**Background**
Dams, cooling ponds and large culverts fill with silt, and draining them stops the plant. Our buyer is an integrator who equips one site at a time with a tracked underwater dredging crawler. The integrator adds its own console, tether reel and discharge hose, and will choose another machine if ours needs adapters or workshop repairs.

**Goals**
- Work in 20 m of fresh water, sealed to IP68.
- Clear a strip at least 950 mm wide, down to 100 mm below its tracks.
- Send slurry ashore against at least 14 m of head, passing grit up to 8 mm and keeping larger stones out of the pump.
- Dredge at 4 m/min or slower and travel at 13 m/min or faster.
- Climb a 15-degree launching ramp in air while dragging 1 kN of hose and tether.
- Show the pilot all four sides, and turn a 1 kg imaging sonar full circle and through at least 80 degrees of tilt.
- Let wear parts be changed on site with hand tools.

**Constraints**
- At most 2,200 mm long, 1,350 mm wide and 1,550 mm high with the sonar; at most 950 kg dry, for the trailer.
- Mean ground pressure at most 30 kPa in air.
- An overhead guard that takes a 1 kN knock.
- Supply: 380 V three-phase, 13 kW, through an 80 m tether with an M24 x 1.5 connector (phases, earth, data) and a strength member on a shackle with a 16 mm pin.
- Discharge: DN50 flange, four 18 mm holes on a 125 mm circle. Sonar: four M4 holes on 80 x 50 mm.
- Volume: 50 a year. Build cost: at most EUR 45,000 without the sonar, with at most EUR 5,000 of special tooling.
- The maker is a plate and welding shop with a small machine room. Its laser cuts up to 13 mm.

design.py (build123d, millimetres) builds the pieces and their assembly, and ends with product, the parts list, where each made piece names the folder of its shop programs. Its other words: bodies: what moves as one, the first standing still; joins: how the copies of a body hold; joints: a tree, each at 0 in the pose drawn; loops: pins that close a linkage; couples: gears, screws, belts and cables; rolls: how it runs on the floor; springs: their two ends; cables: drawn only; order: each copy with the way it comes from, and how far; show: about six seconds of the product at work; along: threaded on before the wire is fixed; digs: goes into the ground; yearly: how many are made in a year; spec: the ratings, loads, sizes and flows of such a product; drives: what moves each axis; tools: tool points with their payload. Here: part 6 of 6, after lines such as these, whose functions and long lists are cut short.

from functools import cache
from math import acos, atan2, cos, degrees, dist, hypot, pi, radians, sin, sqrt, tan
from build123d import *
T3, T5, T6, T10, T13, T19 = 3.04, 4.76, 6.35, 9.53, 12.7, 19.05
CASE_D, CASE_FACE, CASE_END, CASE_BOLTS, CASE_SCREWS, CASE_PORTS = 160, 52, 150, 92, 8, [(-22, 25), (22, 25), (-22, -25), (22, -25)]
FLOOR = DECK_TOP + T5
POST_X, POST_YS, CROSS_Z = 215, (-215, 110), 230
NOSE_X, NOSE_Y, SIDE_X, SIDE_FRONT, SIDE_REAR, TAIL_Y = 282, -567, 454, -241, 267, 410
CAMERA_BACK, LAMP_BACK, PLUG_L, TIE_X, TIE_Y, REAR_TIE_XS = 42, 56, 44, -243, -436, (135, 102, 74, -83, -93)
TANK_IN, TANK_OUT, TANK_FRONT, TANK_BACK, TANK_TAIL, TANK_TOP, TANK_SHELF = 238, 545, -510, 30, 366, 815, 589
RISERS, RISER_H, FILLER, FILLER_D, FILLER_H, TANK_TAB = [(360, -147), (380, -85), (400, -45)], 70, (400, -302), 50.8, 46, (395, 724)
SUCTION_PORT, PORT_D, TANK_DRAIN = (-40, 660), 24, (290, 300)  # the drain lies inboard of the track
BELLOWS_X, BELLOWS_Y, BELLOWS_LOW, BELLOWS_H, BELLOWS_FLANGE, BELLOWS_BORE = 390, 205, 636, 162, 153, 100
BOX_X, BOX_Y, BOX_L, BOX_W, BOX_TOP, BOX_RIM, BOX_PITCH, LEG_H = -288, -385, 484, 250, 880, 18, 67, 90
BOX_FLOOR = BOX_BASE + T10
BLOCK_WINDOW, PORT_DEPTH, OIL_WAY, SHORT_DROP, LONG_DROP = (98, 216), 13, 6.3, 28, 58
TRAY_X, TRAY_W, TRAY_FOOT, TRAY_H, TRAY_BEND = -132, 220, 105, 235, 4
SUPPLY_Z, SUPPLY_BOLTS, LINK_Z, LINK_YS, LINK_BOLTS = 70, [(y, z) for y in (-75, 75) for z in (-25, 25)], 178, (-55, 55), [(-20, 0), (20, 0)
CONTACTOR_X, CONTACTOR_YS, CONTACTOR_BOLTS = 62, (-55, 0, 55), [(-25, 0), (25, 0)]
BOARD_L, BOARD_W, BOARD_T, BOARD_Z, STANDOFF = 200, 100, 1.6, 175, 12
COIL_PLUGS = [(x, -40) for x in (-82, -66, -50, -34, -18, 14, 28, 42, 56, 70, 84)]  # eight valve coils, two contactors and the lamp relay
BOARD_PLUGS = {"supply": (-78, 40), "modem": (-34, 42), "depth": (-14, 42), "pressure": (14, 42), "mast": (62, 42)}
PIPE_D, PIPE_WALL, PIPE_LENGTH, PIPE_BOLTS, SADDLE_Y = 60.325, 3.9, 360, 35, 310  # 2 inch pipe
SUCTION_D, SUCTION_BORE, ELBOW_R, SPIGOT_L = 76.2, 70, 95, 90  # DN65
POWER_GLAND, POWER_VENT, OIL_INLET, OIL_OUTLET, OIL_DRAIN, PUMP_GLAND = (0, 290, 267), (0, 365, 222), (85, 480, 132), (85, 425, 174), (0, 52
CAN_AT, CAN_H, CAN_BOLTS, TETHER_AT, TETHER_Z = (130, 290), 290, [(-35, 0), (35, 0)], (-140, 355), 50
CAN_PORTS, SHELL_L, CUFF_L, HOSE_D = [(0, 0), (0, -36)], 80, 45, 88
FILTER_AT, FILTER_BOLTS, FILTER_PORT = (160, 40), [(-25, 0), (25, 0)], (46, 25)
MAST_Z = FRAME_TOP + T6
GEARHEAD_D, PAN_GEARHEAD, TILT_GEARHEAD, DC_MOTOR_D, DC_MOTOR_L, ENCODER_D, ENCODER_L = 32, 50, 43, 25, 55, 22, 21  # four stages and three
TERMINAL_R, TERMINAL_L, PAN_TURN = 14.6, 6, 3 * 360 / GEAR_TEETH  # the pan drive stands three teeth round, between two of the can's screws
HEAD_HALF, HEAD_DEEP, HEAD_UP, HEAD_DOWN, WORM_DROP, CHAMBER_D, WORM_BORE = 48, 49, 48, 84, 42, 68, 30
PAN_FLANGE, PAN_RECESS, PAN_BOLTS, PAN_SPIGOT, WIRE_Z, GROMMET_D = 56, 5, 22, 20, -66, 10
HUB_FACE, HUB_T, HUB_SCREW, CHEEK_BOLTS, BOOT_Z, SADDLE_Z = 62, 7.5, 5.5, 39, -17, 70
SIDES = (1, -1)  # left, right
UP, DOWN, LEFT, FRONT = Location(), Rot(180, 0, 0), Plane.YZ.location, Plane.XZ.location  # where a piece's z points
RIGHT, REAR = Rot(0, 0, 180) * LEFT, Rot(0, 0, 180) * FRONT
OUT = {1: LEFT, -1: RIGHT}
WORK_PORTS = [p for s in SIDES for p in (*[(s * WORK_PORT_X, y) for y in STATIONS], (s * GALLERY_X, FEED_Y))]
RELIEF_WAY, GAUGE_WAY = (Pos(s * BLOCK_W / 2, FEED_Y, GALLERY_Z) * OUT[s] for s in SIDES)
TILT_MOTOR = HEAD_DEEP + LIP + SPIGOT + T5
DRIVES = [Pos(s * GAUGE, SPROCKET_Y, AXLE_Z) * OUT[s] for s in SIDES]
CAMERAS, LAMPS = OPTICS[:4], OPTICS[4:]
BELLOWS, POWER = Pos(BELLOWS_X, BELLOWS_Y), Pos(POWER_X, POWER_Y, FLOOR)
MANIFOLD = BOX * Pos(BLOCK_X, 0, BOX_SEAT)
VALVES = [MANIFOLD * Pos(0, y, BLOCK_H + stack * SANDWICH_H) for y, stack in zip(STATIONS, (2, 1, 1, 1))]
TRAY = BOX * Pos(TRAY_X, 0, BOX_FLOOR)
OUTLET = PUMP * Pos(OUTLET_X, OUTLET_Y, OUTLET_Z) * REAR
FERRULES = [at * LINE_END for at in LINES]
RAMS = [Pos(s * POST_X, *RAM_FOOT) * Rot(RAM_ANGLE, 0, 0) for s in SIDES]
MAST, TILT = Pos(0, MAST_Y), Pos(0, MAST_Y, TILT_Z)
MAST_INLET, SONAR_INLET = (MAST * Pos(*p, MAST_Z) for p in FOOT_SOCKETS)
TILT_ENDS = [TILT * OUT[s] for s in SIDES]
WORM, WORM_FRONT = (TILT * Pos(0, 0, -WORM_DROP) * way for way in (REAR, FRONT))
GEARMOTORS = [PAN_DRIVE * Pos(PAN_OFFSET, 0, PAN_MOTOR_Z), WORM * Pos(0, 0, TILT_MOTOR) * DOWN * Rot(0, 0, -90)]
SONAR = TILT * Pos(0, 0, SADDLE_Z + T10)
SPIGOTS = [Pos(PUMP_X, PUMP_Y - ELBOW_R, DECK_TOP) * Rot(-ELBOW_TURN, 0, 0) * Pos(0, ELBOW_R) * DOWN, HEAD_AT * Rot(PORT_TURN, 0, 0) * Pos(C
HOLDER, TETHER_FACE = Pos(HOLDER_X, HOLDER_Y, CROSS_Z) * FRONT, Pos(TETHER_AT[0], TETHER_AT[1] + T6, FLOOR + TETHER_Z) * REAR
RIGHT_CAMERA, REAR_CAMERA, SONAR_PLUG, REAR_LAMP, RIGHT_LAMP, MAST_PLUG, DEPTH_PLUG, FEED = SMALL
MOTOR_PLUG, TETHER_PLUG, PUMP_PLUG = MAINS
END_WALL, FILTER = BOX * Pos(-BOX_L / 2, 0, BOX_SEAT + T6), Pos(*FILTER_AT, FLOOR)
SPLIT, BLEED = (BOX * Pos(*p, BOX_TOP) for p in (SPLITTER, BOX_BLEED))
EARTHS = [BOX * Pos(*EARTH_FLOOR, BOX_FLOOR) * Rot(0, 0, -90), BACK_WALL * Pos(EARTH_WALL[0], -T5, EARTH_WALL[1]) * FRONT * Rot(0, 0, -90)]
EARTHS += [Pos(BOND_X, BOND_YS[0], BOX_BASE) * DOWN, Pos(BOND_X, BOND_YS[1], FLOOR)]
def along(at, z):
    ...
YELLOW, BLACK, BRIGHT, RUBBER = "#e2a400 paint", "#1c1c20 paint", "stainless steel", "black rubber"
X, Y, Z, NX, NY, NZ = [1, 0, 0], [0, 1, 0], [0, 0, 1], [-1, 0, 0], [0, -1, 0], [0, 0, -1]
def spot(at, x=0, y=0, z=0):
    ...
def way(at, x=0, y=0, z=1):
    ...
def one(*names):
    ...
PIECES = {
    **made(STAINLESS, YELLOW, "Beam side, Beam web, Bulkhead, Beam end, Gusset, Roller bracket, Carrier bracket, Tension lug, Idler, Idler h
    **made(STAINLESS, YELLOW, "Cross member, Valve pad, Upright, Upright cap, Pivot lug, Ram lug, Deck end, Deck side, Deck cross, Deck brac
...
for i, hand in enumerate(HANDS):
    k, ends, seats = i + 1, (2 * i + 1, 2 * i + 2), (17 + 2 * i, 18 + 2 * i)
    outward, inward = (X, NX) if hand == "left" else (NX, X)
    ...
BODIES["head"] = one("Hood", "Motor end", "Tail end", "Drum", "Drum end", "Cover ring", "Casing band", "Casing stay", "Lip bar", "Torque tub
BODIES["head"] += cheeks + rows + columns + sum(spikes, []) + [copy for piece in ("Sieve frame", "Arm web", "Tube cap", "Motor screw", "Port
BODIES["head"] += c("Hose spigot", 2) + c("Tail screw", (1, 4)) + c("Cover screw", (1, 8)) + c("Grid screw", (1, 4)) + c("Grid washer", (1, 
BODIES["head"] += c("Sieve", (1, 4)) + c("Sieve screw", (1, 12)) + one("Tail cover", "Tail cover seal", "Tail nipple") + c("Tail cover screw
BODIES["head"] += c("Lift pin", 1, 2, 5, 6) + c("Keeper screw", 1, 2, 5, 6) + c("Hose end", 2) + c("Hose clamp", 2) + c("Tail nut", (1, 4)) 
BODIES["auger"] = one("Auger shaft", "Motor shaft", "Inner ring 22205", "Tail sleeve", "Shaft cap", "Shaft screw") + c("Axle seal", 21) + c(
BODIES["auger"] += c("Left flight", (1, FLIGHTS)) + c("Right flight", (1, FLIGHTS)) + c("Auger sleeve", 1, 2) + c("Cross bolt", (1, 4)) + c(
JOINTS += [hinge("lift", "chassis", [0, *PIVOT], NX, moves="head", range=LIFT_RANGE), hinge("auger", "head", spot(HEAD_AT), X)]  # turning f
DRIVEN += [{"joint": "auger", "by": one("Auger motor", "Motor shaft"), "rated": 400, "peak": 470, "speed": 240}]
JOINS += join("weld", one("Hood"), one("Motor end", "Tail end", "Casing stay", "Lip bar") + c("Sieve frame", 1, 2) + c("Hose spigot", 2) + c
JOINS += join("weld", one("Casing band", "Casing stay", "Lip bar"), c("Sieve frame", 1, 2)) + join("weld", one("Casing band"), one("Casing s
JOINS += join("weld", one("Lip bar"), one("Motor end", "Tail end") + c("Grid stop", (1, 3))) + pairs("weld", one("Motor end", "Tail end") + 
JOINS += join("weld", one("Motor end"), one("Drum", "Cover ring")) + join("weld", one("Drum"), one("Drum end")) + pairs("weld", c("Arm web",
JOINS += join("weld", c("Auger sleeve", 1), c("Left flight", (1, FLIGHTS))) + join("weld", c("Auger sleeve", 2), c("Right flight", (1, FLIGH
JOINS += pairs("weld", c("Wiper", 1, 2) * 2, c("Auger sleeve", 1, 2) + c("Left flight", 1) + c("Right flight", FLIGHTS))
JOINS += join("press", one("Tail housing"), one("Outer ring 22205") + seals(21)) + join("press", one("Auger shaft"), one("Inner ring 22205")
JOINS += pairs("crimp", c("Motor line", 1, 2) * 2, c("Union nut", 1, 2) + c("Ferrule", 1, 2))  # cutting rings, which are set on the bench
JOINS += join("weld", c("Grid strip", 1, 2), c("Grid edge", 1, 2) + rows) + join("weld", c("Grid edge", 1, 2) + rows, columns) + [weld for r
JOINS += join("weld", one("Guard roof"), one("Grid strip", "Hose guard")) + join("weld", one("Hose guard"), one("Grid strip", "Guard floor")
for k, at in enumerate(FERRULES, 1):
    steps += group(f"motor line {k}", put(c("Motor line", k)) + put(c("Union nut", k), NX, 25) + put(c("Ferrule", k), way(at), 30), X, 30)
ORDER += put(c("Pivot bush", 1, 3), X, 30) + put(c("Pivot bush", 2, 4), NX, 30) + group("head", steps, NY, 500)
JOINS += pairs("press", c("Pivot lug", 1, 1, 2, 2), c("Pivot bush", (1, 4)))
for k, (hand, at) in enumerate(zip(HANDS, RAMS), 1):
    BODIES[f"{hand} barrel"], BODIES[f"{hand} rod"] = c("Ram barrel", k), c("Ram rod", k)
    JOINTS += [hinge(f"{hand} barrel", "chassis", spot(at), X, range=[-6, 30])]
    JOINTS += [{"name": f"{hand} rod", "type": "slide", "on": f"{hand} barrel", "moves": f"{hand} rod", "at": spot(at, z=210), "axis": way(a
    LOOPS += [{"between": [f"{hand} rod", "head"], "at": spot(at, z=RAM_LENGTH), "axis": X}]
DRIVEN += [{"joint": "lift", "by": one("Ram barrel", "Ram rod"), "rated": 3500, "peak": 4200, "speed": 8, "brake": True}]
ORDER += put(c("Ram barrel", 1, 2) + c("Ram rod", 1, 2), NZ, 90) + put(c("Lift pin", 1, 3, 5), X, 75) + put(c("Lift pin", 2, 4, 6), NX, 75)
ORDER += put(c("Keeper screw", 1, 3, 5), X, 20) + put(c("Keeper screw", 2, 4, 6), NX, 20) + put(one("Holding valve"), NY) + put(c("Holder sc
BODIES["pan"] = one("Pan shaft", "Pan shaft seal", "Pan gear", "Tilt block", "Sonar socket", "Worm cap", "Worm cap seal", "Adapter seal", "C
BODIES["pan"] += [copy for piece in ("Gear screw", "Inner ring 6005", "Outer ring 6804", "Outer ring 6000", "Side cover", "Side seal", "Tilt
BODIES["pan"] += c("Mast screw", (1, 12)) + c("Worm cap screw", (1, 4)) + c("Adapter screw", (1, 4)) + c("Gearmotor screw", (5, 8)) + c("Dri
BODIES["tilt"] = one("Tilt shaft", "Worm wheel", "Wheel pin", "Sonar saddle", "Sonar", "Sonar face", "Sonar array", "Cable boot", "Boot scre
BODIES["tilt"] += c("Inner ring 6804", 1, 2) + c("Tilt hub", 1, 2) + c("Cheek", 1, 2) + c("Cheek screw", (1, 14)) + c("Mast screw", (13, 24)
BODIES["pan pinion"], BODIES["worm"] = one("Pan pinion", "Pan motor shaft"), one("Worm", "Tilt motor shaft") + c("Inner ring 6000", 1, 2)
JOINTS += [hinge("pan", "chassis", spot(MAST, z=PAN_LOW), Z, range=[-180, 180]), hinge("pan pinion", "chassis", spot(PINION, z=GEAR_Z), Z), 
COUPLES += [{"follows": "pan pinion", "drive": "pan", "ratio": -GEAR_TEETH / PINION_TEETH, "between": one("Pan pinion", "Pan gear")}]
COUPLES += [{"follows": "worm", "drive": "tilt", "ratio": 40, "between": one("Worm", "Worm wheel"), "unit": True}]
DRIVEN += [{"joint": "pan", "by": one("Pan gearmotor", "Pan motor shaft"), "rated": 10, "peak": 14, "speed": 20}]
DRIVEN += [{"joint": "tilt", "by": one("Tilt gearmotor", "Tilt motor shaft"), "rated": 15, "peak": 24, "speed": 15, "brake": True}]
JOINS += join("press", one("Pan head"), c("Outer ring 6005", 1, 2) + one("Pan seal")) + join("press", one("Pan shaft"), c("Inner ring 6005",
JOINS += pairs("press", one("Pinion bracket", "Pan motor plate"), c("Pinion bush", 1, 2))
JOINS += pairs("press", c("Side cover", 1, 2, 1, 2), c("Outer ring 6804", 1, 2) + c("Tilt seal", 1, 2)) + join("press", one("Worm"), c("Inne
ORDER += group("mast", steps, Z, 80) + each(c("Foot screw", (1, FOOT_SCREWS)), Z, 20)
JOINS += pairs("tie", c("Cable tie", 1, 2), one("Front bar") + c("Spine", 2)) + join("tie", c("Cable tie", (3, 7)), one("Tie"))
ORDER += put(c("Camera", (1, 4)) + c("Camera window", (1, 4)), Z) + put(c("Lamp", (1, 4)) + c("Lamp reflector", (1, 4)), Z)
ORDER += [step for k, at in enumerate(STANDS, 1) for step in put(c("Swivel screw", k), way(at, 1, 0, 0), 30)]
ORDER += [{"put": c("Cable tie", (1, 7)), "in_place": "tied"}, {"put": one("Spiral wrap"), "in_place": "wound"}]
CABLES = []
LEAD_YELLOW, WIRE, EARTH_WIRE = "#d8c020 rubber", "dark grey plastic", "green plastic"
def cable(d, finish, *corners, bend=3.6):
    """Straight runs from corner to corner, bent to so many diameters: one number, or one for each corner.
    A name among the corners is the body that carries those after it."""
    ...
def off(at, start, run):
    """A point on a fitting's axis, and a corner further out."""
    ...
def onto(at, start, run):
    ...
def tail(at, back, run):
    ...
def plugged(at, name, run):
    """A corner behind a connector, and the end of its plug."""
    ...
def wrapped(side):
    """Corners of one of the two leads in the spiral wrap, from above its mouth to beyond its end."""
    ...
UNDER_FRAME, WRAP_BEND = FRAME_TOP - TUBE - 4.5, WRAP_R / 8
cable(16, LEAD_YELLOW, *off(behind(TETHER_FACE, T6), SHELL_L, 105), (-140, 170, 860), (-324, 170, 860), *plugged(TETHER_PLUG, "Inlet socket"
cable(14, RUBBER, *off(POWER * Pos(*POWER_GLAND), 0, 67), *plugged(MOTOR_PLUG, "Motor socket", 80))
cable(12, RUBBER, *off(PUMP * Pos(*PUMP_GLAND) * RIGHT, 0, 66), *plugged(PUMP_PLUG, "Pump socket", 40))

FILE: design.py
cable(8, LEAD_YELLOW, *plugged(MAST_INLET * DOWN, "Mast socket", 11)[::-1], *wrapped(1), (-32, -228, 735), (15, -226, 605), (-148, -178, 640), *plugged(MAST_PLUG, "Mast socket", 27),
      bend=(3.2, 3.2, WRAP_BEND, WRAP_BEND, *[3.2] * 5))
cable(8, LEAD_YELLOW, *plugged(SONAR_INLET * DOWN, "Network socket", 12)[::-1], *wrapped(-1), (-34, -222, 740), (-50, -193, 694), *plugged(SONAR_PLUG, "Network socket", 27),
      bend=(3.2, 3.2, WRAP_BEND, WRAP_BEND, *[3.2] * 4))
cable(8, LEAD_YELLOW, *tail(CAMERAS[0], CAMERA_BACK, 36), (-290, -440, UNDER_FRAME), (-290, NOSE_Y, UNDER_FRAME), (-POST_X, NOSE_Y, UNDER_FRAME), (-POST_X, -388, UNDER_FRAME), *onto(SPLIT * Pos(0, -38, 16) * RIGHT, 20, 40))
cable(8, LEAD_YELLOW, *tail(LAMPS[0], LAMP_BACK, 45), (-175, -372, 896), spot(SPLIT, -20, -24, 16))
for at, back, shift in ((CAMERAS[1], CAMERA_BACK, 0), (LAMPS[1], LAMP_BACK, 10)):
    cable(8, LEAD_YELLOW, *tail(at, back, 45), (265, shift, 900), (170 - shift, -150, 906), (170 - shift, -275 + shift, 906), (95, -300 + shift, 880 - shift), (25, -330 - shift, 843 - shift), *onto(SPLIT * Pos(0, -24 - shift, 16) * LEFT, 20, 40))
cable(8, LEAD_YELLOW, *tail(CAMERAS[2], CAMERA_BACK, 45), (50, 265, 935), (175, 200, UNDER_FRAME), (175, POST_YS[1], UNDER_FRAME), (-140, POST_YS[1], UNDER_FRAME), (-215, 60, UNDER_FRAME), (-480, 40, UNDER_FRAME),
      *plugged(REAR_CAMERA, "Network socket", 60))
cable(8, LEAD_YELLOW, *tail(LAMPS[2], LAMP_BACK, 45), (-50, 240, 897), (-400, 60, 897), *plugged(REAR_LAMP, "Lamp socket", 60))
cable(8, LEAD_YELLOW, *tail(CAMERAS[3], CAMERA_BACK, 45), (-240, -20, 1024), (-135, -20, 965), (-165, 0, 897), (-440, -60, 875), *plugged(RIGHT_CAMERA, "Network socket", 50))
cable(8, LEAD_YELLOW, *tail(LAMPS[3], LAMP_BACK, 40), (-205, -79, 1008), (-130, -79, 965), (-165, -79, 897), (-255, -90, 890), *plugged(RIGHT_LAMP, "Lamp socket", 80))

# Mast
PAN_TERMINAL, TILT_TERMINAL = (at * Pos(-TERMINAL_R, 0, TERMINAL_L - gearhead - DC_MOTOR_L) for at, gearhead in zip(GEARMOTORS, (PAN_GEARHEAD, TILT_GEARHEAD)))
cable(3, WIRE, *off(MAST_INLET * Pos(4.5, 2.5), 12.8, 24), *onto(PAN_TERMINAL * Pos(0, 2), 0, 36))  # pan motor
cable(3, WIRE, *off(MAST_INLET * Pos(1, 0.5), 12.8, 32), *onto(PAN_TERMINAL * Pos(0, -2), 0, 44))  # its encoder
TO_TILT_MOTOR = [spot(TILT, 1, 0, WIRE_Z), spot(WORM, 0, WIRE_Z + WORM_DROP, TILT_MOTOR + 55), *onto(TILT_TERMINAL, 0, 14)]
TO_SONAR = [spot(TILT, -1.9, 0, WIRE_Z + 1), spot(TILT, 8 - HEAD_HALF, 0, WIRE_Z + 1)]
for inlet, x, ending in ((MAST_INLET * Pos(-4, -2), 1.9, TO_TILT_MOTOR), (SONAR_INLET, -1.9, TO_SONAR)):
    cable(3.5, WIRE, *off(inlet, 12.8, 22), spot(MAST, x, 0, MAST_Z + 70), "pan", *ending)

cable(6, LEAD_YELLOW, "pan", spot(TILT, -HEAD_HALF - 22, 0, WIRE_Z), spot(TILT, -135, 0, -86), spot(TILT, -186, 0, -56), "tilt", spot(TILT, -178, 0, 0), spot(TILT_ENDS[1], z=HUB_FACE + 54), bend=5.8)
cable(5, RUBBER, "tilt", spot(TILT, -73, 0, 9), spot(TILT, -78, 0, 45), spot(SONAR, -78, 20, 30), spot(SONAR, -74, 101, 30), spot(SONAR, -30, 101, 30), spot(SONAR, -30, 80, 30))

# Inside the box
BOARD = TRAY * Pos(STANDOFF + BOARD_T, 0, BOARD_Z) * LEFT
POWER_IN, PUMP_IN, RELAY = (TRAY * Pos(CONTACTOR_X, y, T3 + h) for y, h in zip(CONTACTOR_YS, (82, 82, 30)))
SUPPLY, MODEM, SWITCH = TRAY * Pos(-42, 0, SUPPLY_Z + 56.5), *(TRAY * Pos(-30, y, LINK_Z) * RIGHT for y in LINK_YS)
OVER_TRAY = BOX_FLOOR + TRAY_H + 8


def inside(plug, run, thread=16):
    return off(plug * DOWN, 0.8 * thread, run)


def over_tray(y, x=-385):
    """Across the tray's upper edge from the board's side."""
    return (x, y, OVER_TRAY), (BOX_X + TRAY_X - 46, y, OVER_TRAY)


cable(8, WIRE, *inside(TETHER_PLUG, 173, PORT_D), spot(POWER_IN, 28, -12))
cable(6, WIRE, *off(POWER_IN * Pos(16, -10), 0, 28), *onto(PUMP_IN * Pos(16, -10), 0, 28))
cable(8, WIRE, *inside(MOTOR_PLUG, 149, PORT_D), spot(POWER_IN, 0, 12))
cable(6, WIRE, *inside(PUMP_PLUG, 94, PORT_D), *onto(PUMP_IN * Pos(24, 12), 0, 40))
cable(4, WIRE, spot(PUMP_IN, 0, -10), *over_tray(-395, -358), spot(SUPPLY, -4, -4))
cable(3, WIRE, *inside(TETHER_PLUG * Pos(7, 0), 14, PORT_D), *over_tray(-425, -345), *onto(MODEM * Pos(-15, 20), 0, 16))
cable(5, WIRE, *off(BOARD * Pos(*BOARD_PLUGS["supply"]), 0, 24), (-382, -463, OVER_TRAY + 10), (-466, -463, OVER_TRAY + 10), spot(SUPPLY, -4, -78))
cable(5, WIRE, spot(RELAY, 0, -16), *over_tray(-352, -358), spot(SUPPLY, -4, 33))
cable(4, WIRE, *inside(REAR_LAMP, 49), spot(RELAY, -10, 8))
cable(4, WIRE, *inside(RIGHT_LAMP, 30), *onto(RELAY * Pos(20, 12), 0, 70))
cable(5, WIRE, *off(SPLIT * DOWN * Pos(0, -3), 13, 49), *onto(RELAY * Pos(20, -8), 0, 150))
cable(3, WIRE, *off(SPLIT * DOWN * Pos(0, 3), 13, 13), *over_tray(-340, -330), *onto(SWITCH * Pos(10, 25), 0, 16))
cable(3, WIRE, *inside(SONAR_PLUG, 14), (-140, -290, 810), *over_tray(-305, -345), *onto(SWITCH * Pos(-25, 25), 0, 16))
cable(3, WIRE, *inside(RIGHT_CAMERA, 30), *onto(SWITCH * Pos(-10, 10), 0, 30))
cable(3, WIRE, *inside(REAR_CAMERA, 30), *onto(SWITCH * Pos(-20, -10), 0, 30))
cable(3, WIRE, *off(MODEM * Pos(-30, 0), 0, 14), *onto(SWITCH * Pos(30, 0), 0, 14))
for unit_face, y in ((MODEM, -55), (SWITCH, 55)):
    cable(3, WIRE, *off(unit_face * Pos(0, -20), 0, 14), spot(SUPPLY, -2, y))
cable(3, WIRE, *off(BOARD * Pos(*BOARD_PLUGS["modem"]), 0, 20), *over_tray(-419, -386.4), *onto(MODEM * Pos(-30, 25), 0, 16))
cable(5, WIRE, *off(BOARD * Pos(*BOARD_PLUGS["mast"]), 0, 45), (-250, -294, 790), *inside(MAST_PLUG, 21)[::-1])
cable(3, WIRE, *off(BOARD * Pos(*BOARD_PLUGS["depth"]), 0, 30), *inside(DEPTH_PLUG, 40)[::-1])
cable(3, WIRE, *off(BOARD * Pos(*BOARD_PLUGS["pressure"]), 0, 30), (-300, -281, 760), *onto(MANIFOLD * GAUGE_WAY, 36, 16))
for plug, x, over in zip(COIL_PLUGS, (-68, 68), ((-300, -472, 845), (-290, -458, 858))):
    cable(4, WIRE, *off(BOARD * Pos(*plug), 0, 30), over, *onto(VALVES[0] * Pos(x, 0), 76, 20 if x < 0 else 35))
for plug, (at, x) in zip(COIL_PLUGS[2:], [(at, x) for at in VALVES[1:] for x in (-68, 68)]):
    cable(4, WIRE, *off(BOARD * Pos(*plug), 0, 30), *onto(at * Pos(x, 0), 76, 30 if x < 0 else 45))
for plug, at in zip(COIL_PLUGS[8:], (POWER_IN, PUMP_IN, RELAY)):
    cable(3, WIRE, *off(BOARD * Pos(*plug), 0, 26), *onto(at * Pos(-24, 15), 0, 16))

# Earth. The four tags on the base's stud are drawn as one
FLOOR_TAG, WALL_TAG, BASE_TAG, DECK_TAG = (at * Pos(20, 0, 3) * LEFT for at in EARTHS)
cable(4, EARTH_WIRE, *off(BASE_TAG, 0, 30), *onto(DECK_TAG, 0, 30))
cable(4, EARTH_WIRE, *off(FLOOR_TAG, 0, 18), (-283, -363, 690), (-270, -288, 690), *onto(WALL_TAG, 0, 20))
for plug, x in ((TETHER_PLUG, -292), (MOTOR_PLUG, -297), (PUMP_PLUG, -276)):
    cable(4, EARTH_WIRE, *inside(plug * Pos(0, -7), 16, PORT_D), (x, -312, 735), (x, -378, 690), *onto(FLOOR_TAG, 0, 32))

# Hoses
SHORT, LONG = ([MANIFOLD * Pos(*p, -drop) * LEFT for p in ports] for ports, drop in ((WORK_PORTS[:5], SHORT_DROP), (WORK_PORTS[5:], LONG_DROP)))
PORTS = [[at * Pos(*p, -CASE_END - 18) * DOWN for p in CASE_PORTS] for at in DRIVES]
RISER_TOPS = [Pos(*p, TANK_TOP + RISER_H) for p in RISERS]
CABLES += [{"d": HOSE_D, "finish": RUBBER, "through": [["chassis", spot(SPIGOTS[0], z=SPIGOT_L), way(SPIGOTS[0])], ["head", spot(SPIGOTS[1], z=SPIGOT_L), way(SPIGOTS[1], z=-1)]]}]  # hangs free
cable(32, RUBBER, *off(Pos(TANK_IN, *SUCTION_PORT) * RIGHT, 36, 130), *onto(POWER * Pos(*OIL_INLET) * LEFT, 0, 280))
FILTER_IN, FILTER_OUT = (along(FILTER, FILTER_PORT[1]) * facing for facing in (REAR, FRONT))
cable(19, RUBBER, *off(POWER * Pos(*OIL_OUTLET) * LEFT, 0, 360), *onto(FILTER_IN, FILTER_PORT[0], 100))
cable(19, RUBBER, *off(FILTER_OUT, FILTER_PORT[0], 60), *onto(LONG[4], 34, 310))
cable(19, RUBBER, *off(SHORT[4], 34, 250), (152, -270, 760), (130, -130, 972), *onto(RISER_TOPS[0], 0, 87))
cable(14, RUBBER, *off(POWER * Pos(*OIL_DRAIN), 0, 90), (60, 190, 830), (120, -60, 969), *onto(RISER_TOPS[1], 0, 84))
cable(14, RUBBER, *off(PORTS[0][2], 0, 130), (157, 448, 420), (215, 420, 660), (212, 170, 740), (165, 120, 800), (150, 0, 969), *onto(RISER_TOPS[2], 0, 84))
cable(14, RUBBER, spot(PORTS[0][3]), spot(PORTS[1][2]))
cable(10, RUBBER, *off(Pos(*CAN_AT, FLOOR), CAN_H, 70), *onto(POWER * Pos(*POWER_VENT), 0, 138))
cable(10, RUBBER, *off(Pos(*CAN_AT, FLOOR) * Pos(*CAN_PORTS[1]), CAN_H, 42), (-433, 225, 826), (-433, -110, 826), *onto(FEED, 28, 45))
for banjo, x, z, port in ((SHORT[2], 130, 385, PORTS[0][0]), (LONG[2], 100, 350, PORTS[0][1]), (SHORT[3], 50, 385, PORTS[1][0]), (LONG[3], 20, 350, PORTS[1][1])):
    start = spot(banjo, z=34)
    cable(19, RUBBER, start, (x, *start[1:]), (x, start[1], z), (x, 250, z), *onto(port, 0, 150))
for banjo, x, z in ((SHORT[1], 75, 16), (LONG[1], 35, -16)):
    start = spot(banjo, z=34)
    cable(16, RUBBER, start, (x, *start[1:]), *onto(HOLDER * Pos(z, 14), 44, 135))
for s, ram in zip(SIDES, RAMS):
    for z, height in ((90, 16), (64, -16)):
        cable(12, RUBBER, *off(HOLDER * Pos(0, height, 26) * OUT[s], 38, 45), *onto(ram * Pos(0, 32, z) * OUT[-s], 15, 55))
for banjo, x, ferrule, shift in ((SHORT[0], 10, FERRULES[0], 0), (LONG[0], 40, FERRULES[1], 24)):
    start = spot(banjo, z=34)
    cable(19, RUBBER, start, (x, *start[1:]), "head", (160, -800 + shift, 684), (385, -865 + shift, 716), *onto(ferrule, 22, 112), bend=(4.5, 7, 25, 7.4))

product = {
    "name": "Tracked underwater dredging crawler",
    "yearly": 50,
    "pieces": PIECES,
    "bodies": BODIES,
    "joins": JOINS,
    "joints": JOINTS,
    "loops": LOOPS,
    "couples": COUPLES,
    "drives": DRIVEN,
    "tools": [{"on": "Sonar saddle-1", "at": spot(SONAR, z=37), "payload_kg": 1}],
    "springs": [{"copy": "Bellows-1", "from": ["chassis", spot(BELLOWS, z=BELLOWS_LOW)], "to": ["bellows", spot(BELLOWS, z=BELLOWS_LOW + BELLOWS_H)]}],  # it folds, and pulls the lid down
    "rolls": {"along": NY, "wheels": [["left sprocket", "Sprocket-1"], ["right sprocket", "Sprocket-2"]]},
    "digs": one("Hood", "Cutting edge"),
    "cables": CABLES,
    "order": ORDER,
    "show": [
        {"move": {"lift": -18, "pan": 70, "tilt": 40}, "seconds": 1.5},
        {"move": {"roll": 500, "auger": 720, "impeller": 2160, "pan": -110}, "seconds": 3, "steady": True},
        {"move": {"lift": 0, "pan": 0, "tilt": 0}, "seconds": 1.5},
    ],
    "spec": {
        "grams": 864000, "size": [1950, None, 1370], "volts": 380, "watts": 13000, "ip": 68,  # built for 20 m of water
        "mates": [["Discharge flange-1", "PCD 125"]],
        "flows": [{"of": "water", "bar": 1.6, "in": spot(SPIGOTS[0], z=SPIGOT_L - 5), "out": spot(OUTLET, z=PIPE_LENGTH + 25), "bore": 8}],
        "loads": [{"joint": "auger", "newton_metres": 400}, {"in": "Manifold-1", "bar": 160}],
    },
}
